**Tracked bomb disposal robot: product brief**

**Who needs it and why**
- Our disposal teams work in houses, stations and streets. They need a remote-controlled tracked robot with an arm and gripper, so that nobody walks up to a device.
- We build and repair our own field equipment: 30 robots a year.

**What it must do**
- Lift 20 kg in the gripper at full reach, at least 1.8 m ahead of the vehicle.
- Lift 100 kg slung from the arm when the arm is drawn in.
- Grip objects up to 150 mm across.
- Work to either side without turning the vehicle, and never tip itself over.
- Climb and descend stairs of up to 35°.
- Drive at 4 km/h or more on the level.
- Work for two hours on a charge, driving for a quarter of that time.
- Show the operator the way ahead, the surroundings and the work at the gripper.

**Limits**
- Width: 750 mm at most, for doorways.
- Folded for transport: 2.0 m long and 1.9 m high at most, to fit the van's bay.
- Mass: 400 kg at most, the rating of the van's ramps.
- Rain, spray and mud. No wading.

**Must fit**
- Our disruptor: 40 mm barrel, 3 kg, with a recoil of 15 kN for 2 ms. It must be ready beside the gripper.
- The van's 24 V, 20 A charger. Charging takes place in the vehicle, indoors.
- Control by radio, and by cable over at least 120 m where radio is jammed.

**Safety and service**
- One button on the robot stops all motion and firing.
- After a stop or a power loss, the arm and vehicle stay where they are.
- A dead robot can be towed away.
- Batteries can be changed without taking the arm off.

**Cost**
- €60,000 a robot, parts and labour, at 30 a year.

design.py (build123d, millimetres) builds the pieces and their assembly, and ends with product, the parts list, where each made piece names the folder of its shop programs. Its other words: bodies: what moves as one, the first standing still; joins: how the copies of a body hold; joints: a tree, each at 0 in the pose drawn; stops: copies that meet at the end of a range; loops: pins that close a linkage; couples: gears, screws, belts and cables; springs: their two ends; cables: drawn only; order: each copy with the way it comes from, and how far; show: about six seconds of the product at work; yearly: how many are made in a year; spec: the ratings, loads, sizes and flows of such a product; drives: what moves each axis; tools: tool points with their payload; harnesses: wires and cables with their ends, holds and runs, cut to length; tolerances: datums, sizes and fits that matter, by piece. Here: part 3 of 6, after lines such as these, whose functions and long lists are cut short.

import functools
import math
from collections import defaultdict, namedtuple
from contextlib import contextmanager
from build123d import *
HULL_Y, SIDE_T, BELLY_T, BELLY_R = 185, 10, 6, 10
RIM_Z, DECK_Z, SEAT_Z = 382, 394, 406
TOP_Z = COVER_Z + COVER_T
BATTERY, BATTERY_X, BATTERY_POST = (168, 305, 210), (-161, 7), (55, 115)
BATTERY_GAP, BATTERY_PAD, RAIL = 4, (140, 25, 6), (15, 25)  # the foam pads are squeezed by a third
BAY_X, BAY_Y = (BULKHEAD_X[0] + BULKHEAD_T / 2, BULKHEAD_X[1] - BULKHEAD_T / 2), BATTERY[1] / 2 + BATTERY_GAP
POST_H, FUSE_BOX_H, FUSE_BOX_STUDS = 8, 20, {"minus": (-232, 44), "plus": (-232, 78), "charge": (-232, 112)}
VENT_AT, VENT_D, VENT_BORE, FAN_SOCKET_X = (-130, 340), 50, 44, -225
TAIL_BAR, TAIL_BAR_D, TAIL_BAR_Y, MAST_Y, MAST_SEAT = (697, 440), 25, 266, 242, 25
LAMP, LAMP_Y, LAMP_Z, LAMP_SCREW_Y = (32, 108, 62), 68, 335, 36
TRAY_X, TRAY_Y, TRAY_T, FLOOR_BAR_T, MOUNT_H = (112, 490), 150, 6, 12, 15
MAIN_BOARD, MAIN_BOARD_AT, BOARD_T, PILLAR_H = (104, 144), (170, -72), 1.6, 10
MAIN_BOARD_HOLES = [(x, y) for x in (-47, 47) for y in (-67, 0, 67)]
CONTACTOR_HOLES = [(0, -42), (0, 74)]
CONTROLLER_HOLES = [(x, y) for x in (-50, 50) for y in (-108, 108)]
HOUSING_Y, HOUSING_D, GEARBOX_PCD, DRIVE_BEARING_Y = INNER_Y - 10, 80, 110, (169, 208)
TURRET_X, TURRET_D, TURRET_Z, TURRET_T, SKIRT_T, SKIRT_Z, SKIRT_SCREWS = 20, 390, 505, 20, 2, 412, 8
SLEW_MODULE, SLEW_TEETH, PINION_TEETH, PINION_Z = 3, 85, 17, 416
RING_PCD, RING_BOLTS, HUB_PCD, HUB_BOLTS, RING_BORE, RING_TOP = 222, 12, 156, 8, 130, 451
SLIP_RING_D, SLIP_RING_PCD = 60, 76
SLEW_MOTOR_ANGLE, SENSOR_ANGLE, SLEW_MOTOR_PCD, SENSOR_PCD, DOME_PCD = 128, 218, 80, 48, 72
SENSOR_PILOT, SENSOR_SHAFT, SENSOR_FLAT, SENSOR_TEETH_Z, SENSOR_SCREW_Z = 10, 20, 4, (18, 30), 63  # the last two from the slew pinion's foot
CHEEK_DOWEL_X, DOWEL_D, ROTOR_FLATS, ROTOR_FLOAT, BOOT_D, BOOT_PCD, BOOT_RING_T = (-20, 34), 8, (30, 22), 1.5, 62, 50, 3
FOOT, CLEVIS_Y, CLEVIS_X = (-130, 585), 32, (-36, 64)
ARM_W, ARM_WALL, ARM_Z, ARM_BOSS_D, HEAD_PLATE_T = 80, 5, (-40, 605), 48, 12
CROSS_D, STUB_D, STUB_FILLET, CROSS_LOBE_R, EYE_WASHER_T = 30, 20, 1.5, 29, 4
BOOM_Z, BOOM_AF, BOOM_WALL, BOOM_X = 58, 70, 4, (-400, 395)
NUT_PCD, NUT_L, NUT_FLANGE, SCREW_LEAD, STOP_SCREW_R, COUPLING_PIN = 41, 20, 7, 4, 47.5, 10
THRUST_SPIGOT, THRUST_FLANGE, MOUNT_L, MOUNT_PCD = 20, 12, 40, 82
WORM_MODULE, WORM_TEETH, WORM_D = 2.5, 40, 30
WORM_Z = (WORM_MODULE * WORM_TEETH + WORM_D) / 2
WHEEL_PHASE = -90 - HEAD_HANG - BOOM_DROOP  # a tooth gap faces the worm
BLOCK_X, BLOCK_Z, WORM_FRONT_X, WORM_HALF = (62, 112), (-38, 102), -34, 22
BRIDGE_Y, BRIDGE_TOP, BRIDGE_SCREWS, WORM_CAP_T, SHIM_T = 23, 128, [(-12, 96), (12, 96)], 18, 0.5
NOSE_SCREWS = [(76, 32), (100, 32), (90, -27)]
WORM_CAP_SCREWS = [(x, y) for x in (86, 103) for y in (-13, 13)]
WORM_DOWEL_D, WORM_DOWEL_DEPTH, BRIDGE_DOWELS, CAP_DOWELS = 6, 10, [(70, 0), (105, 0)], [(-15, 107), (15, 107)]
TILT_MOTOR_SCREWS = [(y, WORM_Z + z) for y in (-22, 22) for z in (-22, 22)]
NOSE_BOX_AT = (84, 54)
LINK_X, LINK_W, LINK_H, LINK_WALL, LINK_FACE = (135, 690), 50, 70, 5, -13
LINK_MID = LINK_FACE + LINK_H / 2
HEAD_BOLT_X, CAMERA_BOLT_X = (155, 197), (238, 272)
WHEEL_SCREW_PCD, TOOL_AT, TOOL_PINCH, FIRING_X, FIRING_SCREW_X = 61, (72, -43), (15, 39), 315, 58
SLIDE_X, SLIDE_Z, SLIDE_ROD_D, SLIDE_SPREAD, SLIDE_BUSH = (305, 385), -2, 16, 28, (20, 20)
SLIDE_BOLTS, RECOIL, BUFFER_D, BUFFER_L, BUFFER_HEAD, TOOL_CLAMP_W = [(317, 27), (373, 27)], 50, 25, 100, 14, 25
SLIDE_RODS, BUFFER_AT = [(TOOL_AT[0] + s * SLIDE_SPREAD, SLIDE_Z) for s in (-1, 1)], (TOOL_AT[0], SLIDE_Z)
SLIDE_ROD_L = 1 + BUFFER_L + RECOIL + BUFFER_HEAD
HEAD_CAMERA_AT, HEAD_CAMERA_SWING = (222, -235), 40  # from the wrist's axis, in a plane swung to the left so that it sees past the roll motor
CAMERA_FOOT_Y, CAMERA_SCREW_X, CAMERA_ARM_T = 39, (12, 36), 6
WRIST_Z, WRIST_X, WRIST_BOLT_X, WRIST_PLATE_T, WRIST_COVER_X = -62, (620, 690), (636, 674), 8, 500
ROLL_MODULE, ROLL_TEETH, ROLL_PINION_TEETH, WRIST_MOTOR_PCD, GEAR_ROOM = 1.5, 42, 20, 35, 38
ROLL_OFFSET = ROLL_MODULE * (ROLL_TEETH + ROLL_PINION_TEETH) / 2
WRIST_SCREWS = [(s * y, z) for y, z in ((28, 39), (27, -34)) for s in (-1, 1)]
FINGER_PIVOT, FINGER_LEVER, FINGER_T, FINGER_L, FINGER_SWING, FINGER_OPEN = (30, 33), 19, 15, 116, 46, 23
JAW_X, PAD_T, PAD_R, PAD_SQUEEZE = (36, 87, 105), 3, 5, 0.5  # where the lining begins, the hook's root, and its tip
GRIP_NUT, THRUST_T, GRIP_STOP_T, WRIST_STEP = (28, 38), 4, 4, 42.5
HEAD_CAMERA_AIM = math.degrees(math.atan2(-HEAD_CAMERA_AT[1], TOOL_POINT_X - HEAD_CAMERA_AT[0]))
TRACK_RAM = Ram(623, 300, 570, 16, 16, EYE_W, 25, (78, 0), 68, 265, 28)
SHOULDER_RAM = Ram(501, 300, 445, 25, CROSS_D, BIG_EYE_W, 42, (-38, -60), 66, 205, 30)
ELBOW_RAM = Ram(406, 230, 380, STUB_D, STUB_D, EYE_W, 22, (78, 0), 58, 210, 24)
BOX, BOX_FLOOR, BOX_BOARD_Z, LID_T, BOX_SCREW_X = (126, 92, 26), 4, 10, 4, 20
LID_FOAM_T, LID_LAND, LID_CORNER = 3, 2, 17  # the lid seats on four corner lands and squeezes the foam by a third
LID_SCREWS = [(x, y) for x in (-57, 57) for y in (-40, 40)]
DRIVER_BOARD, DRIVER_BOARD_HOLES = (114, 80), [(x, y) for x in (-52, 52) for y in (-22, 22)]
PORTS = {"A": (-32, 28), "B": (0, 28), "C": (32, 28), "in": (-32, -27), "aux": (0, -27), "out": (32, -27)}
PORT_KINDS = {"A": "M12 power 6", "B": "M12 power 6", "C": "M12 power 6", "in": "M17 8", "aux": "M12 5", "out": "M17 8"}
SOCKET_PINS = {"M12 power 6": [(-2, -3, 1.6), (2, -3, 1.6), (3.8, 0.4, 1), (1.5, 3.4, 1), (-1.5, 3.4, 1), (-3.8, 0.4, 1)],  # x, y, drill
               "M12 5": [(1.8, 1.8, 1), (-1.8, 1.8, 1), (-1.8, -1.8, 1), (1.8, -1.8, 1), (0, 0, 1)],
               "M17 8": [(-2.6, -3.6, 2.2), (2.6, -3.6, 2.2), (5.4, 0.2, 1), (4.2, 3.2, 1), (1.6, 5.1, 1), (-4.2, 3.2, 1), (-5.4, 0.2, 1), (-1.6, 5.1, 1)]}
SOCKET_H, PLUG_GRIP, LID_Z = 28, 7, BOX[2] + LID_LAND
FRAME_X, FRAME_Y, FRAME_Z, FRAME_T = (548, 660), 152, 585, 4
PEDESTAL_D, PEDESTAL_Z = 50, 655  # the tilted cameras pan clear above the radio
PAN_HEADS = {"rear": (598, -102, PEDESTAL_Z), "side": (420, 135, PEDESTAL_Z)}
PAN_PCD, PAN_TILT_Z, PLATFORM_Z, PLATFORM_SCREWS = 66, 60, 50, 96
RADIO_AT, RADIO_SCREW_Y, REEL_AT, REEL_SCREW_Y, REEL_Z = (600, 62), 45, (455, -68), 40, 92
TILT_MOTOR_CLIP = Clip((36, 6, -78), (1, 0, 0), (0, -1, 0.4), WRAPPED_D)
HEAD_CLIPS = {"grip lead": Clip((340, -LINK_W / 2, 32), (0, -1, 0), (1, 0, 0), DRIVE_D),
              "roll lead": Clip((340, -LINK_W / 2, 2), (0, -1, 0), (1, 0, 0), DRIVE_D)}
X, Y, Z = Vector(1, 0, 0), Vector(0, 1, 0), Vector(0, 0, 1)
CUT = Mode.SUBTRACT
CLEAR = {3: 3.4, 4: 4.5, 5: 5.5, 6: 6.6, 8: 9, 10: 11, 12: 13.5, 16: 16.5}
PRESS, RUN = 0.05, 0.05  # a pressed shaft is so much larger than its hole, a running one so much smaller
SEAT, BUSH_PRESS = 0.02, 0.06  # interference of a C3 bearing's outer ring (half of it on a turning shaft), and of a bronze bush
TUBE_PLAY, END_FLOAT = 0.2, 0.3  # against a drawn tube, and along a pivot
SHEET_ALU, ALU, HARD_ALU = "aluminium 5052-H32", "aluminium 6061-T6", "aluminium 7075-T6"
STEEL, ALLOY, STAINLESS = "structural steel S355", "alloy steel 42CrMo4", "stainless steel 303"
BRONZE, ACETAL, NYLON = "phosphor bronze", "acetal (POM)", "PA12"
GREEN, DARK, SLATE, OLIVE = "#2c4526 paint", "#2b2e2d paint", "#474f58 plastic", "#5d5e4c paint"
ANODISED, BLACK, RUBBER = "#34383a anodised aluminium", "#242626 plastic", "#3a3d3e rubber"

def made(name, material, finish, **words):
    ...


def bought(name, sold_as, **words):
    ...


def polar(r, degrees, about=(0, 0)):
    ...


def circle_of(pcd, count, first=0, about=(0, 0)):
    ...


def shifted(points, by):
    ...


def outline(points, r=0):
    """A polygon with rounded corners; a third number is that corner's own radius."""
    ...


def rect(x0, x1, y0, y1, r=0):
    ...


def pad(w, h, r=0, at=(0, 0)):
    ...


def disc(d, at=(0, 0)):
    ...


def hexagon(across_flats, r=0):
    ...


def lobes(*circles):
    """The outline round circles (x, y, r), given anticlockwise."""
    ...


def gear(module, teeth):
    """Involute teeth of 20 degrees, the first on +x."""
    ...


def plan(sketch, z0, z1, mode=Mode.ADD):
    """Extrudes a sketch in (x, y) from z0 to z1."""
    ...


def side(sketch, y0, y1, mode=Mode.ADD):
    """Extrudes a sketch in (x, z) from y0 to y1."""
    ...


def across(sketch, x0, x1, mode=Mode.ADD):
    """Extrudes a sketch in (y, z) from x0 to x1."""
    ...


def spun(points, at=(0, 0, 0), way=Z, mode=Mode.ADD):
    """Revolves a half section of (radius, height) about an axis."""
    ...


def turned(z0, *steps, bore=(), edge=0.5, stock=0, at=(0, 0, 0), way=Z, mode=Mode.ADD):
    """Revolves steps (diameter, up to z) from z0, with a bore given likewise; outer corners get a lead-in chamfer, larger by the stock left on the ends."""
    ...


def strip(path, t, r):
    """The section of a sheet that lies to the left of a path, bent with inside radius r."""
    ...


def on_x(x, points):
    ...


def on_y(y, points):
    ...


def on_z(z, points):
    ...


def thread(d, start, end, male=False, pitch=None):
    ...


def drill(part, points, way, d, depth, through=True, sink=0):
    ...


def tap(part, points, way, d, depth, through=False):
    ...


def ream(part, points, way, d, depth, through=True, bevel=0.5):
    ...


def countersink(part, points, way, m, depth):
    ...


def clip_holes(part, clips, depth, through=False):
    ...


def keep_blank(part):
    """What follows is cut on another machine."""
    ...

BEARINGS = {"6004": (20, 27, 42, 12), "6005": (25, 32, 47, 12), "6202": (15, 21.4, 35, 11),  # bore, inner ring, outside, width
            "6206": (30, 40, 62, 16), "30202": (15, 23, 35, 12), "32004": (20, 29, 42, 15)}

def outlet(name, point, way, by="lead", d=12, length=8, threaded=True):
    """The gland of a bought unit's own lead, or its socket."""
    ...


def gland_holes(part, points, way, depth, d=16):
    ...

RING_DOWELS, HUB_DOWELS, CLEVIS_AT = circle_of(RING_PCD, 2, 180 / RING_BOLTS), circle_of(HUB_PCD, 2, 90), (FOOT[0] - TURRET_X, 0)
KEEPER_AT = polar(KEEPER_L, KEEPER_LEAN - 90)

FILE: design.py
def nose_cheek(part, outer_face):
    face, way = outer_face * HEAD_PLATE_T / 2, Y * -outer_face
    side(lobes((0, 0, 42), (99, -30, 12), (99, 60, 12), (10, 52, 20)), -HEAD_PLATE_T / 2, HEAD_PLATE_T / 2)
    ream(part, [(0, face, 0)], way, 25, HEAD_PLATE_T)
    countersink(part, on_y(face, NOSE_SCREWS), way, 8, HEAD_PLATE_T)


@made("Left nose cheek", ALU, "#474c52 paint")
def make_left_nose_cheek():
    with BuildPart() as p:
        nose_cheek(p, -1)
        tap(p, on_y(-HEAD_PLATE_T / 2, circle_of(2 * BOX_SCREW_X, 2, 0, NOSE_BOX_AT)), Y, 5, HEAD_PLATE_T, through=True)
    return p.part


@made("Right nose cheek", ALU, "#474c52 paint")
def make_right_nose_cheek():
    with BuildPart() as p:
        nose_cheek(p, 1)
    return p.part


@made("Worm bridge", HARD_ALU, DARK)
def make_worm_bridge():
    """Dowelled to the nose block and to the cap, so that the worm's two bearings stay in line to 0.08."""
    roof, top = WORM_Z + 22, BRIDGE_TOP
    profile = [(WORM_FRONT_X, roof, 0), (BLOCK_X[0] - 26, roof, 10), (BLOCK_X[0] - 8, BLOCK_Z[1], 10), (BLOCK_X[1], BLOCK_Z[1], 0), (BLOCK_X[1], top, 2),
               (BLOCK_X[0] - 30, top, 40), (WORM_FRONT_X, BLOCK_Z[1] + 12, 0)]
    with BuildPart() as p:
        side(outline(profile), -BRIDGE_Y, BRIDGE_Y)
        drill(p, on_z(top, WORM_CAP_SCREWS), -Z, CLEAR[8], top - BLOCK_Z[1])
        tap(p, on_x(WORM_FRONT_X, BRIDGE_SCREWS), X, 8, 20)
        ream(p, on_z(top, BRIDGE_DOWELS), -Z, WORM_DOWEL_D, top - BLOCK_Z[1])
        ream(p, on_x(WORM_FRONT_X, CAP_DOWELS), X, WORM_DOWEL_D, WORM_DOWEL_DEPTH + 1, through=False)
    return p.part


@made("Worm cap", HARD_ALU, DARK)
def make_worm_cap():
    _, _, seat, width = BEARINGS["30202"]
    with BuildPart() as p:
        across(rect(-BRIDGE_Y, BRIDGE_Y, WORM_Z - 22, BLOCK_Z[1] + 12, 6), -WORM_CAP_T, 0)
        across(disc(seat - SEAT, (0, WORM_Z)), -width - SHIM_T, 0, CUT)
        across(disc(seat - 7, (0, WORM_Z)), -width - 1, 0, CUT)
        drill(p, on_x(0, BRIDGE_SCREWS), -X, CLEAR[8], WORM_CAP_T)
        ream(p, on_x(-WORM_CAP_T, CAP_DOWELS), X, WORM_DOWEL_D, WORM_CAP_T)
    return p.part


WORM_TIP, WORM_ROOT, WORM_LEAD = WORM_D + 2 * WORM_MODULE, WORM_D - 2.5 * WORM_MODULE, math.pi * WORM_MODULE
WORM_GAP, WORM_BACKLASH, FLANK_SLOPE = 1.7, 0.1, math.tan(math.radians(20))  # the first is the width of the groove's floor
WORM_END, WORM_NECK, WORM_RELIEF = BLOCK_X[1] - 12, WORM_ROOT - 0.25, 2
WORM_SEATS = [(15 + SEAT / 2, WORM_FRONT_X - BEARINGS["30202"][3], WORM_FRONT_X - WORM_RELIEF), (20 + SEAT / 2, BLOCK_X[0] + WORM_RELIEF, WORM_END)]


def worm_blank(stock=0):
    """The bearing seats are ground, and have a relief; the thread's ends are chamfered to the root, so that no feather edge is hardened."""
    (front, start, front_end), (rear, rear_start, end), (r0, r1) = *WORM_SEATS, (WORM_NECK / 2, WORM_TIP / 2 + 0.5)
    turned(start, (front + 2 * stock, front_end), (14, WORM_FRONT_X), (22, -WORM_HALF), (WORM_TIP, WORM_HALF),
           (WORM_NECK, BLOCK_X[0]), (19, rear_start), (rear + 2 * stock, end))
    for s in (-1, 1):
        spun([(r0, s * WORM_HALF), (r1, s * WORM_HALF), (r1, s * (WORM_HALF - r1 + r0))], mode=CUT)


@made("Worm", ALLOY, "steel")
def make_worm():
    r0, r1 = WORM_ROOT / 2, WORM_TIP / 2 + 0.5
    mouth, start = WORM_GAP / 2 + (r1 - r0) * FLANK_SLOPE, -3 * WORM_LEAD
    section = Plane.XZ * outline([(r0, -WORM_GAP / 2), (r1, -mouth), (r1, mouth), (r0, WORM_GAP / 2)])
    groove = Solid.sweep(section, Wire([Edge.make_helix(WORM_LEAD, WORM_LEAD, r0)]), is_frenet=True)
    with BuildPart() as p:
        worm_blank()
        for k in range(6):
            add(Pos(0, 0, start + k * WORM_LEAD) * groove, mode=CUT)
        plan(pad(30, 6.1), WORM_END - 10, WORM_END, CUT)  # slot for the geared motor's tang
    return p.part


def worm_wheel_gap(z):
    """A tooth gap at z from the wheel's middle: what the worm's section there leaves free as it rolls along, like a rack."""
    pitch, tip = WORM_MODULE * WORM_TEETH / 2, WORM_TIP / 2 + 0.2 * WORM_MODULE
    floor, top = WORM_D / 2 - math.sqrt(tip ** 2 - z ** 2), 1.35 * WORM_MODULE

    def rack(h, s):
        """Where a flank of the worm stands at h outside the pitch line, and its slope."""
        u = WORM_D / 2 - h
        r = math.hypot(u, z)
        half = (WORM_LEAD - WORM_GAP + WORM_BACKLASH) / 2 - (r - WORM_ROOT / 2) * FLANK_SLOPE
        return s * half + WORM_MODULE / 2 * math.atan2(z, u), s * FLANK_SLOPE * u / r + WORM_MODULE / 2 * z / r ** 2

    def touch(h, s):
        along, slope = rack(h, s)
        return Vector(pitch + h, -h / slope, z).rotate(Axis.Z, math.degrees((along + h / slope) / pitch))

    left, right = ([Vector(*polar(pitch + floor, math.degrees(rack(floor, s)[0] / pitch)), z)]
                   + [touch(floor + f * (top - floor), s) for f in (0.1, 0.55, 1)] for s in (-1, 1))
    lines = [left[:2], right[:2], (left[0], right[0]), (left[3], right[3])]
    return Face(Wire([Edge.make_three_point_arc(*flank[1:]) for flank in (left, right)] + [Edge.make_line(*line) for line in lines]))


@bought("Worm wheel", "throated worm wheel m2.5 z40 for a 30 mm single-start worm, spun-cast CuSn12Ni, hub turned and tapped to order", material=BRONZE, finish="bronze")
def make_worm_wheel():
    """It touches the worm along lines: by DIN 3996, 420 MPa at 230 N m and 490 at 320, against the bronze's 520."""
    face, hub, end = 12, LINK_W / 2, ARM_W / 2 - 0.2
    gap = Solid.make_loft([worm_wheel_gap(k * (face + 0.3) / 3).outer_wire() for k in range(-3, 4)])
    with BuildPart() as p:
        turned(-end, (40 - RUN, -hub), (78, -face), (WORM_MODULE * (WORM_TEETH + 3), face), (78, hub), (40 - RUN, end), bore=[(25, end)])
        Torus(WORM_Z, WORM_D / 2 - WORM_MODULE, mode=CUT)
        add([place * gap for place in PolarLocations(0, WORM_TEETH, WHEEL_PHASE)], mode=CUT)
        for s in (-1, 1):
            tap(p, on_z(s * hub, circle_of(WHEEL_SCREW_PCD, 4, 45)), Z * -s, 8, 16)
    return p.part


# ================================================================ head
def head_plate(part, outer_face):
    profile = [(-41, -41, 40), (20, -41, 30), (65, -70, 25), (190, -70, 20), (216, -20, 10), (216, LINK_FACE + LINK_H, 8), (130, LINK_FACE + LINK_H, 20),
               (85, 22, 15), (55, 22, 15), (25, 41, 30), (-41, 41, 40)]
    side(outline(profile), -HEAD_PLATE_T / 2, HEAD_PLATE_T / 2)
    ream(part, [(0, -HEAD_PLATE_T / 2, 0)], Y, 40, HEAD_PLATE_T)
    drill(part, [(x, -HEAD_PLATE_T / 2, LINK_MID) for x in HEAD_BOLT_X], Y, 10.2, HEAD_PLATE_T)
    countersink(part, on_y(outer_face * HEAD_PLATE_T / 2, circle_of(WHEEL_SCREW_PCD, 4, 45)), Y * -outer_face, 8, HEAD_PLATE_T)


@made("Left head plate", ALU, DARK)
def make_left_head_plate():
    with BuildPart() as p:
        head_plate(p, -1)
    return p.part


@made("Right head plate", ALU, DARK)
def make_right_head_plate():
    with BuildPart() as p:
        head_plate(p, 1)
    return p.part


@made("Head link", ALU, DARK)
def make_head_link():
    centre = (0, LINK_MID)
    with BuildPart() as p:
        across(pad(LINK_W, LINK_H, LINK_WALL + 1, centre) - pad(LINK_W - 2 * LINK_WALL, LINK_H - 2 * LINK_WALL, 1, centre), *LINK_X)
        drill(p, [(x, -LINK_W / 2, LINK_MID) for x in HEAD_BOLT_X], Y, 10.2, LINK_W)
        drill(p, [(x, -LINK_W / 2, LINK_MID) for x in CAMERA_BOLT_X], Y, CLEAR[6], LINK_W)
        drill(p, on_y(-LINK_W / 2, SLIDE_BOLTS), Y, 8.2, LINK_W)
        drill(p, [(x, 0, LINK_FACE) for x in WRIST_BOLT_X], Z, CLEAR[8], LINK_H)
        tap(p, on_z(LINK_FACE + LINK_H, circle_of(2 * FIRING_SCREW_X, 2, 0, (FIRING_X, 0))), -Z, 5, LINK_WALL, through=True)
        clip_holes(p, HEAD_CLIPS.values(), LINK_WALL, through=True)
    return p.part


def crush_sleeve(outside):
    length = outside - 2 * LINK_WALL - TUBE_PLAY
    turned(0, (16, length), bore=[(CLEAR[8], length)])


@made("Crush sleeve", ALU, "aluminium")
def make_crush_sleeve():
    with BuildPart() as p:
        crush_sleeve(LINK_H)
    return p.part


@made("Short crush sleeve", ALU, "aluminium")
def make_short_crush_sleeve():
    with BuildPart() as p:
        crush_sleeve(LINK_W)
    return p.part

CAMERA_PLANE = Pos(0, 0, WRIST_Z) * Rot(-HEAD_CAMERA_SWING, 0, 0)
HEAD_CAMERA_SCREWS = [polar(x, HEAD_CAMERA_AIM, HEAD_CAMERA_AT) for x in CAMERA_SCREW_X]


@made("Camera arm", SHEET_ALU, DARK)
def make_camera_arm():
    (x0, x1), t, face = CAMERA_BOLT_X, CAMERA_ARM_T, -LINK_W / 2
    _, y, z = spot(CAMERA_PLANE, 0, -CAMERA_FOOT_Y, HEAD_CAMERA_AT[1] - 8)
    knee = z + (face - y) / math.tan(math.radians(HEAD_CAMERA_SWING))
    with BuildPart() as p:
        across(strip([(y, z), (face, knee), (face, LINK_FACE + LINK_H)], t, BELLY_R), x0 - 16, x1 + 12)
        for x in CAMERA_BOLT_X:
            side(disc(CLEAR[6], (x, LINK_MID)), face - t, face, CUT)
        for screw in on_y(-CAMERA_FOOT_Y, HEAD_CAMERA_SCREWS):
            turned(0, (CLEAR[5], t), edge=0, at=spot(CAMERA_PLANE, screw), way=heading(CAMERA_PLANE, -Y), mode=CUT)
    return p.part


@made("Tool clamp", ALU, DARK)
def make_tool_clamp():
    """Takes a 40 mm disruptor barrel beside the gripper; there is one at each end of the slide's rods."""
    (y, z), (ear, screw), slit, w, wide = TOOL_AT, TOOL_PINCH, 7, TOOL_CLAMP_W / 2, SLIDE_SPREAD + 10
    half = [(ear, z - screw - 9, 2), (ear, z - 29, 5), (30, z - 18, 12), (30, SLIDE_Z - 22, 8), (wide, SLIDE_Z - 8, 8), (wide, SLIDE_Z + 11, 9)]
    with BuildPart() as p:
        across(outline([(y + v, *rest) for v, *rest in half] + [(y - v, *rest) for v, *rest in half[::-1]]), -w, w)
        across(disc(40, TOOL_AT), -w, w, CUT)
        across(rect(y - slit / 2, y + slit / 2, z - 50, z), -w, w, CUT)
        drill(p, on_x(w, [*SLIDE_RODS, BUFFER_AT]), -X, 8.4, TOOL_CLAMP_W)
        drill(p, [(0, y + ear, z - screw)], -Y, CLEAR[8], ear - slit / 2)
        tap(p, [(0, y - ear, z - screw)], Y, 8, ear - slit / 2, through=True)
    return p.part


@made("Slide block", ALU, DARK)
def make_slide_block():
    """Bolted to the link's right side; its lip under the link takes the recoil's moment."""
    (rear, front), face, (y, z), tapped = SLIDE_X, LINK_W / 2, SLIDE_RODS[1], 25
    low, high, top = LINK_FACE - 7, z + 18, SLIDE_BOLTS[0][1] + 20
    profile = [(5, LINK_FACE, 1), (5, low, 2), (y + 15, low, 12), (y + 15, high, 12), (face + 22, high, 9), (face + 22, top, 4), (face, top, 1), (face, LINK_FACE, 5.5)]
    with BuildPart() as p:
        across(outline(profile), rear, front)
        ream(p, on_x(front, SLIDE_RODS), -X, SLIDE_BUSH[0], front - rear)
        drill(p, on_x(rear, [BUFFER_AT]), X, BUFFER_D + 0.5, front - rear - tapped, through=False)
        gland_holes(p, on_x(front, [BUFFER_AT]), -X, tapped, BUFFER_D)
        tap(p, on_y(face, SLIDE_BOLTS), Y, 8, 23, through=True)
    return p.part


@made("Slide rod", STAINLESS, "stainless steel")
def make_slide_rod():
    with BuildPart() as p:
        turned(0, (SLIDE_ROD_D - RUN, SLIDE_ROD_L))
        for z, way in ((0, Z), (SLIDE_ROD_L, -Z)):
            tap(p, [(0, 0, z)], way, 8, 14)
    return p.part


def wrist_outline(inset=0):
    top = LINK_FACE - WRIST_Z
    return lobes((0, -ROLL_OFFSET, 29 - inset), (22, -34, 12 - inset), (0, 0, 42 - inset), (28, top - 8, 8 - inset),
                 (-28, top - 8, 8 - inset), (0, 0, 42 - inset), (-22, -34, 12 - inset))


@made("Wrist case", ALU, DARK)
def make_wrist_case():
    _, _, seat, width = BEARINGS["6005"]
    length, top = WRIST_X[1] - WRIST_X[0], LINK_FACE - WRIST_Z
    with BuildPart() as p:
        across(wrist_outline(), 0, WRIST_STEP)
        across(lobes((0, 0, 33), (22, top - 8, 8), (-22, top - 8, 8)), WRIST_STEP, length)
        across(disc(70), 0, GEAR_ROOM, CUT)
        across(disc(45, (0, -ROLL_OFFSET)), 0, GEAR_ROOM, CUT)
        across(disc(seat - SEAT), 0, GEAR_ROOM + width, CUT)
        across(disc(seat - SEAT), length - width, length, CUT)
        across(disc(seat - 6), 0, length, CUT)
        tap(p, on_x(0, WRIST_SCREWS), X, 4, 11)
        tap(p, [(x - WRIST_X[0], 0, LINK_FACE - WRIST_Z) for x in WRIST_BOLT_X[:1]], -Z, 8, 14.5, through=True)
        tap(p, [(x - WRIST_X[0], 0, LINK_FACE - WRIST_Z) for x in WRIST_BOLT_X[1:]], -Z, 8, 14.5)
    return p.part


WRIST_MOTORS = [(0, 0), (0, -ROLL_OFFSET)]
WRIST_MOTOR_SCREWS = [screw for motor in WRIST_MOTORS for screw in circle_of(WRIST_MOTOR_PCD, 4, 45, motor)]


@made("Wrist motor plate", ALU, DARK)
def make_wrist_motor_plate():
    with BuildPart() as p:
        across(wrist_outline(), -WRIST_PLATE_T, 0)
        ream(p, on_x(0, WRIST_MOTORS), -X, 25, WRIST_PLATE_T)
        drill(p, on_x(0, WRIST_SCREWS + WRIST_MOTOR_SCREWS), -X, CLEAR[4], WRIST_PLATE_T)
    return p.part


@made("Wrist cover", NYLON, "#2b2e2d plastic")
def make_wrist_cover():
    back, wall, ribs, rib_pitch = WRIST_COVER_X + WRIST_PLATE_T - WRIST_X[0], 3, 6, 16
    with BuildPart() as p:
        across(wrist_outline(), back, 0)
        chamfer(p.faces().sort_by(Axis.X)[0].edges(), 2)
        for k in range(ribs):
            across(pad(64, 36, 17, (0, -ROLL_OFFSET - 15)) & disc(66, (0, -ROLL_OFFSET)), back + 12 + k * rib_pitch, back + 19 + k * rib_pitch)
        side(rect(back + 14, -10, -20, 26, 5), -43.5, -30)  # the side lid and its two screw heads are part of the print
        for x in (back + 26, -22):
            turned(0, (8, 1.5), at=(x, -43.5, 3), way=-Y)
            side(Pos(x, 3) * hexagon(2.5), -45, -43.5, CUT)
        across(wrist_outline(wall), back + wall, 0, CUT)
        for screw in WRIST_SCREWS:
            across(disc(12, screw), back + wall, 0)
            across(disc(8, screw), back, -4, CUT)
            across(disc(CLEAR[4], screw), back, 0, CUT)
        for motor in WRIST_MOTORS:
            across(disc(10, motor), back, back + wall, CUT)
    return p.part


SPINDLE_Z, SPINDLE_CLIP, SPINDLE_KEY, PALM_BACK, PALM_FLATS = (-52, 43), -48, -40, 2, 36
GRIP_THROW = FINGER_LEVER * math.sin(math.radians(FINGER_SWING / 2))
PALM_FLOOR = FINGER_PIVOT[0] - GRIP_THROW - GRIP_NUT[0] / 2
GRIP_SCREW_END = round(WRIST_X[1] - WRIST_X[0] + FINGER_PIVOT[0] + GRIP_THROW + GRIP_NUT[0] / 2, 2)


@made("Wrist spindle", HARD_ALU, ANODISED)
def make_wrist_spindle():
    """Origin on the wrist case's front face; the fingers swing in the slot, along x."""
    (pivot, spread), (tail, end), flats, floor = FINGER_PIVOT, SPINDLE_Z, PALM_FLATS, PALM_FLOOR
    with BuildPart() as p:
        turned(tail, (25 + SEAT / 2, SPINDLE_CLIP - 1.4), (23.9, SPINDLE_CLIP), (25 + SEAT / 2, 0), (31, PALM_BACK), (88, end), bore=[(10.5, end)])
        ream(p, [(s * spread, flats / 2, pivot) for s in (-1, 1)], -Y, 8, flats)
        plan(pad(100, FINGER_T + 0.2), floor, end, CUT)
        for s in (-1, 1):
            plan(pad(100, 40, 0, (0, s * (flats / 2 + 20))), PALM_BACK, end, CUT)
        across(pad(5, 12, 2.5, (0, SPINDLE_KEY)), 9.5, 15, CUT)  # DIN 6885 keyseat, 5 x 5
    return p.part


@made("Roll gear", ALLOY, "blackened steel")
def make_roll_gear():
    with BuildPart() as p:
        turned(0, (ROLL_MODULE * (ROLL_TEETH + 2), 14), (31, 16), bore=[(25 - SEAT, 16)])
        keep_blank(p)
        plan(disc(80) - gear(ROLL_MODULE, ROLL_TEETH), 0, 14, CUT)
        plan(rect(0, 14.8, -2.5, 2.5), 0, 16, CUT)  # DIN 6885 keyway, 5 x 5
    return p.part


@made("Roll pinion", ALLOY, "blackened steel")
def make_roll_pinion():
    with BuildPart() as p:
        turned(-16, (24, 0), (ROLL_MODULE * (ROLL_PINION_TEETH + 2), 14), bore=[(12, 14)])
        tap(p, [(0, 12, -8)], -Y, 6, 7.5, through=True)
        plan(disc(50) - gear(ROLL_MODULE, ROLL_PINION_TEETH), 0, 14, CUT)
        plan(rect(0, 7.8, -2, 2), -16, 14, CUT)  # DIN 6885 keyway, 4 x 4
    return p.part


@made("Grip screw", ALLOY, "blackened steel")
def make_grip_screw():
    with BuildPart() as p:
        turned(0.5, (24, 14), (10, GRIP_SCREW_END))
        thread(10, (0, 0, GRIP_SCREW_END), (0, 0, 76), male=True)
        tap(p, [(0, 0, GRIP_SCREW_END)], -Z, 5, 11)
        plan(pad(30, 6.1), 0, 10, CUT)  # slot for the geared motor's tang
    return p.part


@made("Grip stop", ALLOY, "blackened steel")
def make_grip_stop():
    """Stalls the nut when the jaws are open."""
    with BuildPart() as p:
        turned(0, (FINGER_T, GRIP_STOP_T), bore=[(CLEAR[5], GRIP_STOP_T)], edge=0)
    return p.part


@made("Grip nut", BRONZE, "bronze")
def make_grip_nut():
    length, high = GRIP_NUT
    with BuildPart() as p:
        side(pad(length, high, 1), -FINGER_T / 2, FINGER_T / 2)
        for s in (-1, 1):
            side(pad(12.1, 24, 3, (0, s * high / 2)), -FINGER_T / 2, FINGER_T / 2, CUT)
        tap(p, [(length / 2, 0, 0)], -X, 10, length, through=True)
    return p.part


JAW_TIP_Z = PAD_T - PAD_SQUEEZE - FINGER_PIVOT[1]
JAW = [(JAW_X[0], -11), (JAW_X[1], -11), (JAW_X[2], JAW_TIP_Z), (FINGER_L, JAW_TIP_Z)]


@made("Finger", HARD_ALU, ANODISED)
def make_finger():
    """Origin at its pivot, drawn shut. Its hook closes behind a pipe or drum of up to 140."""
    blade = [(-11, -11, 10), (*JAW[1], PAD_R + PAD_T), (*JAW[2], PAD_R), (*JAW[3], 0), (FINGER_L, JAW_TIP_Z + 7, 4), (JAW_X[1] + 5, 3, 14), (54, 9, 14), (-11, 11, 10)]
    lever = Rot(0, 0, -FINGER_SWING / 2)
    with BuildPart() as p:
        with BuildSketch() as shape:
            add([outline(blade), lever * rect(-4, 4, -FINGER_LEVER, 0), lever * disc(12, (0, -FINGER_LEVER))])
            fillet(shape.vertices().filter_by(lambda v: abs(abs(spot(lever.inverse(), *v).X) - 4) < 1e-4), 2.9)
        side(shape.sketch, -FINGER_T / 2, FINGER_T / 2)
        ream(p, [(0, -FINGER_T / 2, 0)], Y, 8.03, FINGER_T)  # runs on an ISO 8734 dowel
    return p.part


@made("Finger pad", "rubber NR", "#b9b9b0 rubber")
def make_finger_pad():
    """Lines the whole jaw, round the hook and its tip."""
    with BuildPart() as p:
        side(strip(JAW[::-1], PAD_T, PAD_R), -FINGER_T / 2, FINGER_T / 2)
    return p.part


# ================================================================ driver boxes, boards and rear deck
def port_size(port):
    return int(PORT_KINDS[port][1:3])


def octagon(w, h, cut, r=0):
    x, y = w / 2, h / 2
    return outline([(cut - x, -y), (x - cut, -y), (x, cut - y), (x, y - cut), (x - cut, y), (cut - x, y), (-x, y - cut), (-x, cut - y)], r)


@made("Driver box", ALU, DARK)
def make_driver_box():
    with BuildPart() as p:
        plan(pad(*BOX[:2], 6), 0, LID_Z)
        plan(octagon(BOX[0] + 2, BOX[1] + 2, LID_CORNER + 2), BOX[2], LID_Z, CUT)
        plan(octagon(BOX[0] - 8, BOX[1] - 8, 13, 6), BOX_BOARD_Z, BOX[2], CUT)
        plan(pad(97, BOX[1] - 12, 8), BOX_FLOOR, BOX_BOARD_Z, CUT)
        drill(p, on_z(BOX_FLOOR, circle_of(2 * BOX_SCREW_X, 2)), -Z, CLEAR[5], BOX_FLOOR)
        tap(p, on_z(LID_Z, LID_SCREWS), -Z, 4, 10)
        tap(p, on_z(BOX_BOARD_Z, DRIVER_BOARD_HOLES), -Z, 3, 6)
    return p.part


def lid_sheet(sketch, t, play):
    plan(sketch, 0, t)
    for port, at in PORTS.items():
        plan(disc(port_size(port) + play, at), 0, t, CUT)


@made("Driver box lid", SHEET_ALU, DARK)
def make_driver_box_lid():
    """The foam's 350 N bow it by 0.15."""
    with BuildPart() as p:
        lid_sheet(pad(*BOX[:2], 6), LID_T, 0.6)
        for screw in LID_SCREWS:
            plan(disc(CLEAR[4], screw), 0, LID_T, CUT)
    return p.part


@made("Lid gasket", "foam", "black rubber")  # closed-cell EPDM; seals the rim and the sockets' shoulders
def make_lid_gasket():
    with BuildPart() as p:
        lid_sheet(octagon(*BOX[:2], LID_CORNER + 0.2), LID_FOAM_T, -0.5)
    return p.part


@made("Driver board", "FR4", "green")
def make_driver_board():
    with BuildPart() as p:
        plan(octagon(*DRIVER_BOARD, 13), 0, BOARD_T)
        for port, kind in PORT_KINDS.items():
            for x, y, d in shifted(SOCKET_PINS[kind], PORTS[port]):
                plan(disc(d, (x, y)), 0, BOARD_T, CUT)
        for hole in DRIVER_BOARD_HOLES:
            plan(disc(3.2, hole), 0, BOARD_T, CUT)
    return p.part


@made("Main board", "FR4", "green")
def make_main_board():
    with BuildPart() as p:
        plan(pad(*MAIN_BOARD), 0, BOARD_T)
        for hole in MAIN_BOARD_HOLES:
            plan(disc(3.2, hole), 0, BOARD_T, CUT)
    return p.part


@made("Rear frame", SHEET_ALU, DARK)
def make_rear_frame():
    high = FRAME_Z - TOP_Z
    with BuildPart() as p:
        across(strip([(FRAME_Y, -high), (FRAME_Y, 0), (-FRAME_Y, 0), (-FRAME_Y, -high)], FRAME_T, 6), *FRAME_X)
        for screw in circle_of(2 * RADIO_SCREW_Y, 2, 90, RADIO_AT):
            plan(disc(CLEAR[5], screw), -FRAME_T, 0, CUT)
        for screw in circle_of(PAN_PCD, 3, 0, PAN_HEADS["rear"]):  # for the key to the pan head's screws
            plan(disc(8, screw), -FRAME_T, 0, CUT)
    return p.part


@made("Pedestal", ALU, DARK)
def make_pedestal():
    with BuildPart() as p:
        plan(disc(PEDESTAL_D) - disc(PEDESTAL_D - 6), TOP_Z - PEDESTAL_Z, -FRAME_T)
    return p.part


@made("Riser", ALU, DARK)
def make_riser():
    with BuildPart() as p:
        plan(disc(PEDESTAL_D) - disc(PEDESTAL_D - 6), FRAME_Z - PEDESTAL_Z, -FRAME_T)
    return p.part


@made("Pedestal plate", SHEET_ALU, DARK)
def make_pedestal_plate():
    with BuildPart() as p:
        plan(disc(84), -FRAME_T, 0)
        for screw in circle_of(PAN_PCD, 3):
            plan(disc(CLEAR[5], screw), -FRAME_T, 0, CUT)
    return p.part


@made("Mast clamp", ALU, DARK)
def make_mast_clamp():
    with BuildPart() as p:
        plan(pad(50, 40), -25, 65)
        drill(p, [(0, -20, 0)], Y, TAIL_BAR_D + 0.5, 40)
        drill(p, [(0, 0, 65)], -Z, 25, 65 - MAST_SEAT, through=False)
        tap(p, [(25, 0, 0), (25, 0, 45)], -X, 8, 14, through=True)
    return p.part


# ================================================================ bought units
def ram_floor(ram):
    return ram.tube - 25 - ram.stroke


def ram_eye(d, w):
    """Its mouths are chamfered, and clear a fillet on the pin."""
    r, c, y = d / 2, STUB_FILLET, w / 2
    spun([(0, -y), (r + c, -y), (r, c - y), (r, y - c), (r + c, y), (0, y)], way=Y, mode=CUT)


def ram_case(ram, gland, way):
    r, top, tube_d = ram.eye_d / 2 + 9, ram.gearbox + 58, ram.rod_d + 20
    side(lobes((0, 0, r), (0, ram.gearbox, r)), -ram.eye_w / 2, ram.eye_w / 2)
    ram_eye(ram.eye_d, ram.eye_w)
    plan(lobes((0, 0, 28), (*ram.motor_at, ram.motor_d / 2 + 3)), ram.gearbox, top)
    plan(lobes((0, 0, 29), (*ram.motor_at, ram.motor_d / 2 + 4)), ram.gearbox + 18, ram.gearbox + 24)
    turned(top, (tube_d, ram.tube - 22), (tube_d + 3, ram.tube), edge=1)
    turned(top, (ram.motor_d, ram.motor_end - 26), (ram.motor_d + 2, ram.motor_end - 8), (24, ram.motor_end), edge=2, at=(*ram.motor_at, 0))
    turned(ram_floor(ram), (ram.rod_d + 8, ram.tube - 15), (ram.rod_d + 0.1, ram.tube), edge=0, mode=CUT)
    outlet("lead", gland, way, d=14)


def ram_rod(ram):
    """Origin in the rod's eye."""
    tail, r = ram_floor(ram) - ram.closed, ram.rod_eye_d / 2 + 8
    turned(tail, (ram.rod_d + 7.9, tail + 10), (ram.rod_d, -r), edge=0)
    side(lobes((0, 0, r), (0, -r - 2, 7)), -ram.eye_w / 2, ram.eye_w / 2)
    ram_eye(ram.rod_eye_d, ram.eye_w)


TRACK_RAM_SOLD = "linear actuator 24 V 7 A, 4 kN, 28 mm/s, 300 stroke, self-locking load brake, potentiometer, end switches, IP66"
SHOULDER_RAM_SOLD = "linear actuator 24 V 12 A, 10 kN, 18 mm/s, 300 stroke, self-locking load brake, potentiometer, end switches, IP66"
ELBOW_RAM_SOLD = "linear actuator 24 V 10 A, 12 kN, 12 mm/s, 230 stroke, self-locking load brake that holds 20 kN, potentiometer, end switches, IP66"


@bought("Track actuator", TRACK_RAM_SOLD, finish="#25282e paint", grams=5200)
def make_track_actuator():
    with BuildPart() as p:
        ram_case(TRACK_RAM, (*TRACK_RAM.motor_at, TRACK_RAM.motor_end), Z)
    return p.part


@bought("Track actuator rod", TRACK_RAM_SOLD, finish="chrome", grams=1000)
def make_track_actuator_rod():
    with BuildPart() as p:
        ram_rod(TRACK_RAM)
    return p.part


@bought("Shoulder actuator", SHOULDER_RAM_SOLD, finish=DARK, grams=7000)
def make_shoulder_actuator():
    with BuildPart() as p:
        ram_case(SHOULDER_RAM, (*polar(SHOULDER_RAM.motor_d / 2 + 3, -90, SHOULDER_RAM.motor_at), 52), -Y)
    return p.part


@bought("Shoulder actuator rod", SHOULDER_RAM_SOLD, finish="chrome", grams=1400)
def make_shoulder_actuator_rod():
    with BuildPart() as p:
        ram_rod(SHOULDER_RAM)
    return p.part


@bought("Elbow actuator", ELBOW_RAM_SOLD, finish="#30353c paint", grams=4200)
def make_elbow_actuator():
    with BuildPart() as p:
        ram_case(ELBOW_RAM, (60, 0, ELBOW_RAM.gearbox), -Z)
    return p.part


@bought("Elbow actuator rod", ELBOW_RAM_SOLD, finish="chrome", grams=700)
def make_elbow_actuator_rod():
    with BuildPart() as p:
        ram_rod(ELBOW_RAM)
    return p.part


TRACTION_SOLD = "traction geared motor 24 V 750 W 3000 rpm, 20:1 bevel gearbox, 25 mm hollow output, spring brake with latching hand release, encoder"
GEARBOX_W, TRACTION_END = 112, -310


@bought("Traction motor", TRACTION_SOLD, finish="black paint", grams=16000)
def make_traction_motor():
    with BuildPart() as p:
        plan(pad(118, 118, 14), -GEARBOX_W, 0)
        plan(disc(61.9), 0, 2)
        turned(59, (110, 250), (96, 290), (56, -TRACTION_END), edge=2, at=(0, 0, -GEARBOX_W / 2), way=-X)
        across(pad(120, 12, 5, (0, -GEARBOX_W / 2)), -276, -266)  # the hand release's two levers
        turned(-GEARBOX_W, (45.1, -90), (60.1, -20), (45.1, 2), edge=0, mode=CUT)
        tap(p, on_z(0, circle_of(GEARBOX_PCD, 4, 45)), -Z, 8, 18)
        for name, x in (("power 1", -170), ("power 2", -135), ("signals", -95)):
            outlet(name, (x, 0, 1 - GEARBOX_W), -Z, length=6)
    return p.part


@bought("Traction output", TRACTION_SOLD, finish="steel", grams=1500)
def make_traction_output():
    with BuildPart() as p:
        turned(-GEARBOX_W, (45, -89.9), (60, -20.1), (45, -1), bore=[(25, -1)], edge=0)
        plan(rect(0, 15.8, -4, 4), -GEARBOX_W, 0, CUT)
    return p.part


RING_SOLD, RACE_D = "sealed four-point slewing ring 130 x 261 x 45, external gear m3 z85", 190


@bought("Slewing ring gear", RING_SOLD, material=ALLOY, finish="blackened steel", grams=6500)
def make_slewing_ring_gear():
    with BuildPart() as p:
        plan(disc(244), 0, 10)
        plan(gear(SLEW_MODULE, SLEW_TEETH), 10, 40)
        turned(0, (RACE_D, 16), (RACE_D + 10, 28), (RACE_D, 40), edge=0, mode=CUT)
        tap(p, on_z(0, circle_of(RING_PCD, RING_BOLTS)), Z, 10, 22)
        ream(p, on_z(0, RING_DOWELS), Z, DOWEL_D, 14, through=False)
    return p.part


@bought("Slewing ring race", RING_SOLD, material=ALLOY, finish="blackened steel", grams=4700)
def make_slewing_ring_race():
    top = RING_TOP - SEAT_Z
    with BuildPart() as p:
        turned(5, (RACE_D - 0.1, 16.05), (RACE_D + 9.9, 27.95), (RACE_D - 0.1, top), bore=[(RING_BORE, top)], edge=0)
        tap(p, on_z(top, circle_of(HUB_PCD, HUB_BOLTS, 180 / HUB_BOLTS)), -Z, 10, 22)
        ream(p, on_z(top, HUB_DOWELS), -Z, DOWEL_D, 18, through=False)
    return p.part


SLIP_RING_SOLD = "capsule slip ring IP65, 2 x 30 A, 2 x 5 A and 4 signal ways"


@bought("Slip ring", SLIP_RING_SOLD, finish="aluminium", grams=450)
def make_slip_ring():
    with BuildPart() as p:
        turned(-4, (SLIP_RING_D, 0), (90, 4), (SLIP_RING_D, 72))
        turned(40, (36.1, 60), (30.1, 72), edge=0, mode=CUT)
        drill(p, on_z(4, circle_of(SLIP_RING_PCD, 3)), -Z, CLEAR[5], 4)
        for name, y in (("power", 12), ("signals", -12)):
            outlet(name, (0, y, -4), -Z, d=16, length=2)
    return p.part


@bought("Slip ring rotor", SLIP_RING_SOLD, finish=BLACK, grams=90)
def make_slip_ring_rotor():
    with BuildPart() as p:
        turned(40.1, (36, 59.9), (30, 76), edge=0)
        plan(pad(*ROTOR_FLATS, 6), 76, TURRET_Z - SEAT_Z)
        outlet("lead", (0, 0, TURRET_Z - SEAT_Z), Z, d=16, length=10)
    return p.part


def output_room(d):
    """The room in a geared motor's nose for its output, behind the face at z = 0."""
    turned(-16, (d + 6.1, -8), (d + 0.1, 4), edge=0, mode=CUT)


def output_shaft(d, end):
    turned(-15.95, (d + 6, -8.05), (d - 0.02, end), edge=0.3)


SLEW_SOLD, SLEW_NOSE = "slew geared motor 24 V 200 W, 300:1 planetary, 75 N m, spring brake", 37


@bought("Slew motor", SLEW_SOLD, finish="black paint", grams=5200)
def make_slew_motor():
    with BuildPart() as p:
        turned(-262, (56, -232), (68, -140), (66, -SLEW_NOSE), (59.9, 0), edge=1.5)
        plan(pad(72, 72, 8), -SLEW_NOSE - 8, -SLEW_NOSE)
        output_room(19)
        drill(p, on_z(-SLEW_NOSE, circle_of(SLEW_MOTOR_PCD, 4, 45)), -Z, CLEAR[6], 8)
        outlet("lead", (*polar(34, SLEW_MOTOR_ANGLE), -155), Vector(*polar(1, SLEW_MOTOR_ANGLE)))
    return p.part


@bought("Slew motor shaft", SLEW_SOLD, finish="steel", grams=200)
def make_slew_motor_shaft():
    with BuildPart() as p:
        output_shaft(19, 50)
        across(pad(6, 36, 3, (0, 28)), 6, 12)
    return p.part


@bought("Load pin", "load-measuring pin 25 x 64, 20 kN along its keeper flag, with circlip groove, 3.3 V amplifier, IP67", finish="stainless steel", grams=380)
def make_load_pin():
    """Origin on the clevis's face; it weighs the shoulder actuator's thrust."""
    far = -2 * CLEVIS_Y
    with BuildPart() as p:
        turned(far - 4, (25 - RUN, far - 1.4), (23.9, far - 0.1), (25 - RUN, 0), (30, 26), way=Y)
        side(lobes((0, 0, 16), (*KEEPER_AT, 8)) - disc(CLEAR[6], KEEPER_AT), 0, 5)
        outlet("lead", (13, 20, 0), (X + Y * 0.5).normalized(), d=9, length=6)
    return p.part


SENSOR_SOLD = "absolute multi-turn angle sensor, 58 mm clamping flange, 10 x 20 shaft with flat, 12 V, CAN"


@bought("Slew sensor", SENSOR_SOLD, finish="aluminium", grams=260)
def make_slew_sensor():
    with BuildPart() as p:
        turned(-SENSOR_PILOT - 46, (58, -SENSOR_PILOT), (35.9, 0))
        output_room(10)
        tap(p, on_z(-SENSOR_PILOT, circle_of(SENSOR_PCD, 3)), -Z, 4, 8)
        outlet("lead", (29, 0, -SENSOR_PILOT - 16), X, d=10, length=5)
    return p.part


@bought("Slew sensor shaft", SENSOR_SOLD, finish="steel", grams=40)
def make_slew_sensor_shaft():
    with BuildPart() as p:
        output_shaft(10, SENSOR_SHAFT)
        plan(rect(-5, -SENSOR_FLAT, -5, 5), 2, SENSOR_SHAFT, CUT)
    return p.part


TELESCOPE_SOLD, TELESCOPE_MOTOR_L = "flat geared motor 24 V 200 W, 9:1 planetary, 3.9 N m, keyed shaft, multi-turn position sensor", 72


@bought("Telescope motor", TELESCOPE_SOLD, finish="black paint", grams=1500)
def make_telescope_motor():
    with BuildPart() as p:
        turned(-TELESCOPE_MOTOR_L, (90, -38), (62, -14), (92, 0), (59.9, 2))
        output_room(12)
        tap(p, on_z(0, circle_of(MOUNT_PCD, 3, -30)), -Z, 5, 14, through=True)
        outlet("lead", (0, 0, -TELESCOPE_MOTOR_L), -Z, d=11.6, length=16)
    return p.part


@bought("Telescope motor shaft", TELESCOPE_SOLD, finish="steel", grams=40)
def make_telescope_motor_shaft():
    with BuildPart() as p:
        output_shaft(12, 20)
        across(pad(4, 14, 2, (0, 12)), 3.5, 7.5)
    return p.part


SCREW_SOLD = "lead screw set Tr20x4 with flanged bronze nut and machined end"


@bought("Lead screw", SCREW_SOLD, material="steel C45", finish="steel", grams=1400)
def make_lead_screw():
    back = BOOM_X[1] + THRUST_FLANGE
    with BuildPart() as p:
        turned(-290, (19.9, BOOM_X[1] - THRUST_SPIGOT), (15 + SEAT / 2, back), (11.98, back + 18), way=X)
        plan(disc(5, (back + COUPLING_PIN, 0)), -6, 6, CUT)
    return p.part


@bought("Lead nut", SCREW_SOLD, material=BRONZE, finish="bronze", grams=190)
def make_lead_nut():
    with BuildPart() as p:
        turned(0, (30, NUT_L), (52, NUT_L + NUT_FLANGE), bore=[(20, NUT_L + NUT_FLANGE)], way=X)
        drill(p, on_x(NUT_L, circle_of(NUT_PCD, 3)), X, CLEAR[5], NUT_FLANGE)
    return p.part


TILT_SOLD, TILT_MOTOR_L = "tilt geared motor 24 V 200 W, 66:1 planetary, 22 N m, spring brake, multi-turn position sensor", 126


@bought("Tilt motor", TILT_SOLD, finish=DARK, grams=1500)
def make_tilt_motor():
    with BuildPart() as p:
        turned(-TILT_MOTOR_L, (48, -56), (52, 0), (31.9, 3), edge=1)
        plan(pad(53, 53, 4), -6, 0)
        output_room(16)
        drill(p, on_z(0, shifted(TILT_MOTOR_SCREWS, (0, -WORM_Z))), -Z, CLEAR[5], 6)
        across(pad(28, 34, 4, (0, -76)), 18, TILT_MOTOR_CLIP.at[0])  # terminal box
        clip_holes(p, [TILT_MOTOR_CLIP], 10)
        outlet("lead", (0, -24, 20 - TILT_MOTOR_L), -Y)
    return p.part


@bought("Tilt motor shaft", TILT_SOLD, finish="steel", grams=60)
def make_tilt_motor_shaft():
    with BuildPart() as p:
        output_shaft(16, 11.5)
        plan(pad(14, 6), 11, 21.5)
    return p.part


ROLL_SOLD = "roll geared motor 24 V 45 W, 144:1 planetary, 15 N m, spring brake, absolute multi-turn encoder without battery, 0 to 3.3 V output"
GRIP_SOLD, WRIST_MOTOR_L = "grip geared motor 24 V 70 W, 36:1 planetary, 6.5 N m, absolute multi-turn encoder without battery, 0 to 3.3 V output", 104


def wrist_motor(part, shaft):
    turned(-WRIST_MOTOR_L, (40, -48), (42, 0), (24.95, 2))
    output_room(shaft)
    tap(part, on_z(0, circle_of(WRIST_MOTOR_PCD, 4, 45)), -Z, 4, 10)
    outlet("lead", (0, 0, -WRIST_MOTOR_L), -Z, d=9.6, length=12)


@bought("Roll motor", ROLL_SOLD, finish="steel", grams=800)
def make_roll_motor():
    with BuildPart() as p:
        wrist_motor(p, 12)
    return p.part


@bought("Roll motor shaft", ROLL_SOLD, finish="steel", grams=60)
def make_roll_motor_shaft():
    with BuildPart() as p:
        output_shaft(12, 42)
        across(pad(4, 20, 2, (0, 28)), 3.5, 7.5)
    return p.part


@bought("Grip motor", GRIP_SOLD, finish="steel", grams=750)
def make_grip_motor():
    with BuildPart() as p:
        wrist_motor(p, 16)
    return p.part


@bought("Grip motor shaft", GRIP_SOLD, finish="steel", grams=50)
def make_grip_motor_shaft():
    with BuildPart() as p:
        output_shaft(16, WRIST_PLATE_T + 0.4)
        plan(pad(14, 6), WRIST_PLATE_T, WRIST_PLATE_T + 9.5)
    return p.part


BUFFER_SOLD = "hydraulic shock absorber M25x1.5, 50 stroke, 150 J, up to 7 m/s, with a 70 N return spring and a stop at each end"


@bought("Recoil buffer", BUFFER_SOLD, finish="blackened steel", grams=290)
def make_recoil_buffer():
    with BuildPart() as p:
        turned(-BUFFER_L, (BUFFER_D, 0), bore=[(0, -RECOIL - 21), (16.1, -12), (8.1, 0)])
        thread(BUFFER_D, (0, 0, 0), (0, 0, -BUFFER_L), male=True, pitch=1.5)
    return p.part


@bought("Recoil buffer rod", BUFFER_SOLD, finish="chrome", grams=60)
def make_recoil_buffer_rod():
    with BuildPart() as p:
        turned(-20, (16, -12), (8, RECOIL), (20, RECOIL + BUFFER_HEAD))
        turned(RECOIL + 2, (8, RECOIL + BUFFER_HEAD), edge=0, mode=CUT)
        thread(8, (0, 0, RECOIL + BUFFER_HEAD), (0, 0, RECOIL + 2))
    return p.part


@bought("Slide bush", "oiled sintered bronze bush ISO 2795 16 x 20 x 20", material=BRONZE, finish="bronze")
def make_slide_bush():
    outside, length = SLIDE_BUSH
    with BuildPart() as p:
        turned(0, (outside + SEAT, length), bore=[(SLIDE_ROD_D + SEAT, length)], edge=0.3)
    return p.part


@bought("Thrust bearing", "needle thrust bearing AXK 1024 between two AS 1024 washers", material="bearing steel 100Cr6", finish="steel")
def make_thrust_bearing():
    with BuildPart() as p:
        plan(disc(24) - disc(10.1), 0, THRUST_T)
    return p.part


@bought("Worm shim", "laminated shim ring 29 x 35, peeled to set the bearings' play", material="stainless steel 304", finish="steel")
def make_worm_shim():
    with BuildPart() as p:
        plan(disc(34.8) - disc(29), 0, SHIM_T)
    return p.part


@bought("Round tube plug", "ribbed end plug for 25 x 5 round tube", material="LDPE", finish=BLACK)  # drawn with its ribs pressed flat
def make_round_tube_plug():
    """Its head covers the tube's sawn edge."""
    r, stem = TAIL_BAR_D / 2, TAIL_BAR_D / 2 - 5
    with BuildPart() as p:
        spun([(0, -10), (stem - 1, -10), (stem, -9), (stem, 0), (r, 0), (r, 3), (r - 1, 4), (0, 4)])
    return p.part


@bought("Tube plug {0}x{1}", "ribbed end plug for {0} x {1} x 5 tube", material="LDPE", finish=BLACK)  # drawn with its ribs pressed flat
def make_tube_plug(w, h):
    with BuildPart() as p:
        plan(pad(w, h, 6), 0, 4)
        plan(pad(w - 10, h - 10, 2) - pad(w - 15, h - 15), -8, 0)
    return p.part


@bought("Battery", "sealed lead-acid AGM battery 12 V 90 Ah, M8 terminals", finish="#55585a plastic", grams=28500)
def make_battery():
    (w, length, high), posts = BATTERY, circle_of(2 * BATTERY_POST[1], 2, 90, (BATTERY_POST[0], 0))
    with BuildPart() as p:
        plan(pad(w, length, 6), 0, high)
        for post in posts:
            plan(disc(22, post), high, high + POST_H)
        tap(p, on_z(high + POST_H, posts), -Z, 8, 14)
    return p.part


POST_X, POST_BAR_T = (BATTERY_X[0] + BATTERY_POST[0], BATTERY_X[1] - BATTERY_POST[0]), 5


def post_bar(part, y, start):
    """Lies on a post of each battery; z = 0 on their lids."""
    plan(rect(start, POST_X[1] + 13, y - 13, y + 13, 6), POST_H, POST_H + POST_BAR_T)
    drill(part, [(x, y, POST_H) for x in POST_X], Z, 8.4, POST_BAR_T)


@bought("Battery link", "insulated copper link bar for M8 battery posts, 58 centres, 300 A", finish=BLACK, grams=80)
def make_battery_link():
    with BuildPart() as p:
        post_bar(p, -BATTERY_POST[1], POST_X[0] - 13)
    return p.part

@bought("Battery fuse box", "two-pole battery-top fuse box 32 V: 175 A main fuse and 30 A charging fuse on M8 studs, 1 A on a socket", finish=BLACK, grams=450)
def make_battery_fuse_box():
    with BuildPart() as p:
        plan(rect(BAY_X[0] + BATTERY_GAP, POST_X[0] - 20, 29, BATTERY_POST[1] + 15, 5), 0, FUSE_BOX_H - 6)
        power_studs(FUSE_BOX_STUDS.values(), FUSE_BOX_H)
        outlet("fan", (FAN_SOCKET_X, BATTERY_POST[1] + 15, 7), Y, "Micro-Fit 2x1", d=11, length=2)
        post_bar(p, BATTERY_POST[1], POST_X[0] - 30)
    return p.part


@bought("Rubber mount", "rubber mount 20 x 15, M6 stud and M6 socket", finish="black rubber", grams=16)
def make_rubber_mount():
    with BuildPart() as p:
        turned(-10, (6, 0), (20, MOUNT_H))
        thread(6, (0, 0, 0), (0, 0, -10), male=True)
        tap(p, [(0, 0, MOUNT_H)], -Z, 6, 8)
    return p.part


@bought("Board pillar", "hexagon pillar M3 x 10, male and female", material="brass C360", finish="nickel")
def make_board_pillar():
    with BuildPart() as p:
        plan(hexagon(5.5), 0, PILLAR_H)
        plan(disc(3), -5, 0)
        thread(3, (0, 0, 0), (0, 0, -5), male=True)
        tap(p, [(0, 0, PILLAR_H)], -Z, 3, 6)
    return p.part


def foot_plate(part, w, length, screws, middle=(0, 0)):
    plan(pad(w, length, 4, middle), 0, 4)
    drill(part, on_z(4, screws), -Z, CLEAR[5], 4)


def power_studs(points, z):
    for point in points:
        turned(z - 6, (18, z), (8, z + 16), at=(*point, 0))


CONTROLLER_H, CONTACTOR_H = 46, 70
CONTROLLER_STUDS = {"B+": (-40, -18), "B-": (-40, 18), "left 1": (0, -18), "left 2": (36, -18), "right 1": (0, 18), "right 2": (36, 18)}
PAIR_STUDS = {"in": (0, 16), "out": (0, -16)}
CONTACTOR_STUDS = {**PAIR_STUDS, "tap": (0, 48)}


@bought("Traction controller", "dual motor controller 24 V, 2 x 90 A, 150 A peak, CAN, brake outputs, encoder inputs", finish="aluminium", grams=2000)
def make_traction_controller():
    with BuildPart() as p:
        foot_plate(p, 124, 230, CONTROLLER_HOLES)
        plan(pad(124, 196, 6), 4, CONTROLLER_H - 6)
        power_studs(CONTROLLER_STUDS.values(), CONTROLLER_H)
        outlet("bus", (-46, -82, CONTROLLER_H - 6), Z, "M8 4", d=9)
        for name, y in (("left", -40), ("right", 40)):
            outlet(name, (62, y, 24), X, "M8 6", d=9)
    return p.part


@bought("Contactor", "sealed DC contactor 250 A, 24 V 0.5 A coil, with a 40 A fuse from its output to a third stud and 15 A from its input to a lead", finish=BLACK, grams=750)
def make_contactor():
    middle = CONTACTOR_STUDS["in"]
    with BuildPart() as p:
        foot_plate(p, 36, 130, CONTACTOR_HOLES, middle)
        plan(pad(42, 96, 5, middle), 4, CONTACTOR_H - 6)
        power_studs(CONTACTOR_STUDS.values(), CONTACTOR_H)
        outlet("coil", (-21, 0, 50), -X, "Micro-Fit 2x1", d=11)
        outlet("live", (-21, 32, 54), -X, d=8, length=4)
    return p.part


@bought("Stop button", "emergency stop button 22 mm, latching, 1 NC 24 V 3 A, IP67", finish="#b01c18 plastic", grams=50)
def make_stop_button():
    with BuildPart() as p:
        spun([(0, -40), (9, -40), (9, -16), (11, -16), (11, 0), (15, 0), (15, 6), (9, 6), (9, 12), (19, 12), (19, 22, 7), (0, 22)])
        outlet("contact", (0, 0, -40), -Z, "Micro-Fit 2x1", d=11)
        thread(22, (0, 0, 0), (0, 0, -16), male=True, pitch=1.5)
    return p.part


@bought("Isolator", "battery isolator switch 24 V 300 A, IP67", finish="#b01c18 plastic", grams=160)
def make_isolator():
    with BuildPart() as p:
        turned(-14, (24, 0), (56, 28))
        plan(pad(6, 20, 2), -36, -14)
        power_studs(PAIR_STUDS.values(), 34)
        thread(24, (0, 0, 0), (0, 0, -14), male=True, pitch=1.5)
    return p.part


@bought("Panel nut M{0}", "panel nut M{0}x1.5", material="brass C360", finish="nickel")
def make_panel_nut(d):
    with BuildPart() as p:
        plan(hexagon({22: 27, 24: 30, 25: 30, 50: 57}[d]) - disc(d), 0, 5)
        thread(d, (0, 0, 0), (0, 0, 5), pitch=1.5)
    return p.part


@bought("Headlamp", "sealed LED work lamp 24 V 12 W, 108 x 62", finish="#b4b8ac plastic", grams=320)
def make_headlamp():
    deep, w, high = LAMP
    with BuildPart() as p:
        across(pad(w, high, 12), -deep, 0)
        across(pad(w - 12, high - 12, 7), -deep, 2 - deep, CUT)
        across(pad(w - 8, 5), -deep, 2 - deep)
        tap(p, on_x(0, circle_of(2 * LAMP_SCREW_Y, 2)), -X, 6, 12)
        outlet("socket", (0, 0, 0), X, "M12 4", d=11.6, length=12)
    return p.part


@bought("Socket M{0}", "sealed round socket M{0}, board mount", finish="brass", grams=14)
def make_socket(d):
    shoulder = BOX[2] - BOX_BOARD_Z - BOARD_T
    with BuildPart() as p:
        turned(0, (d + 3, shoulder - 2), (d + 7, shoulder), (d, SOCKET_H))
        plan(disc(d - 2) - disc(d - 5), SOCKET_H - 10, SOCKET_H, CUT)
        thread(d, (0, 0, SOCKET_H), (0, 0, SOCKET_H - PLUG_GRIP), male=True, pitch=1)
    return p.part


def coupling_nut(d, *body):
    """Origin at the socket's mouth."""
    turned(-PLUG_GRIP, (d + 5, 8), *body, bore=[(d, 0), (0, body[-1][1])])
    thread(d, (0, 0, -PLUG_GRIP), (0, 0, 0), pitch=1)
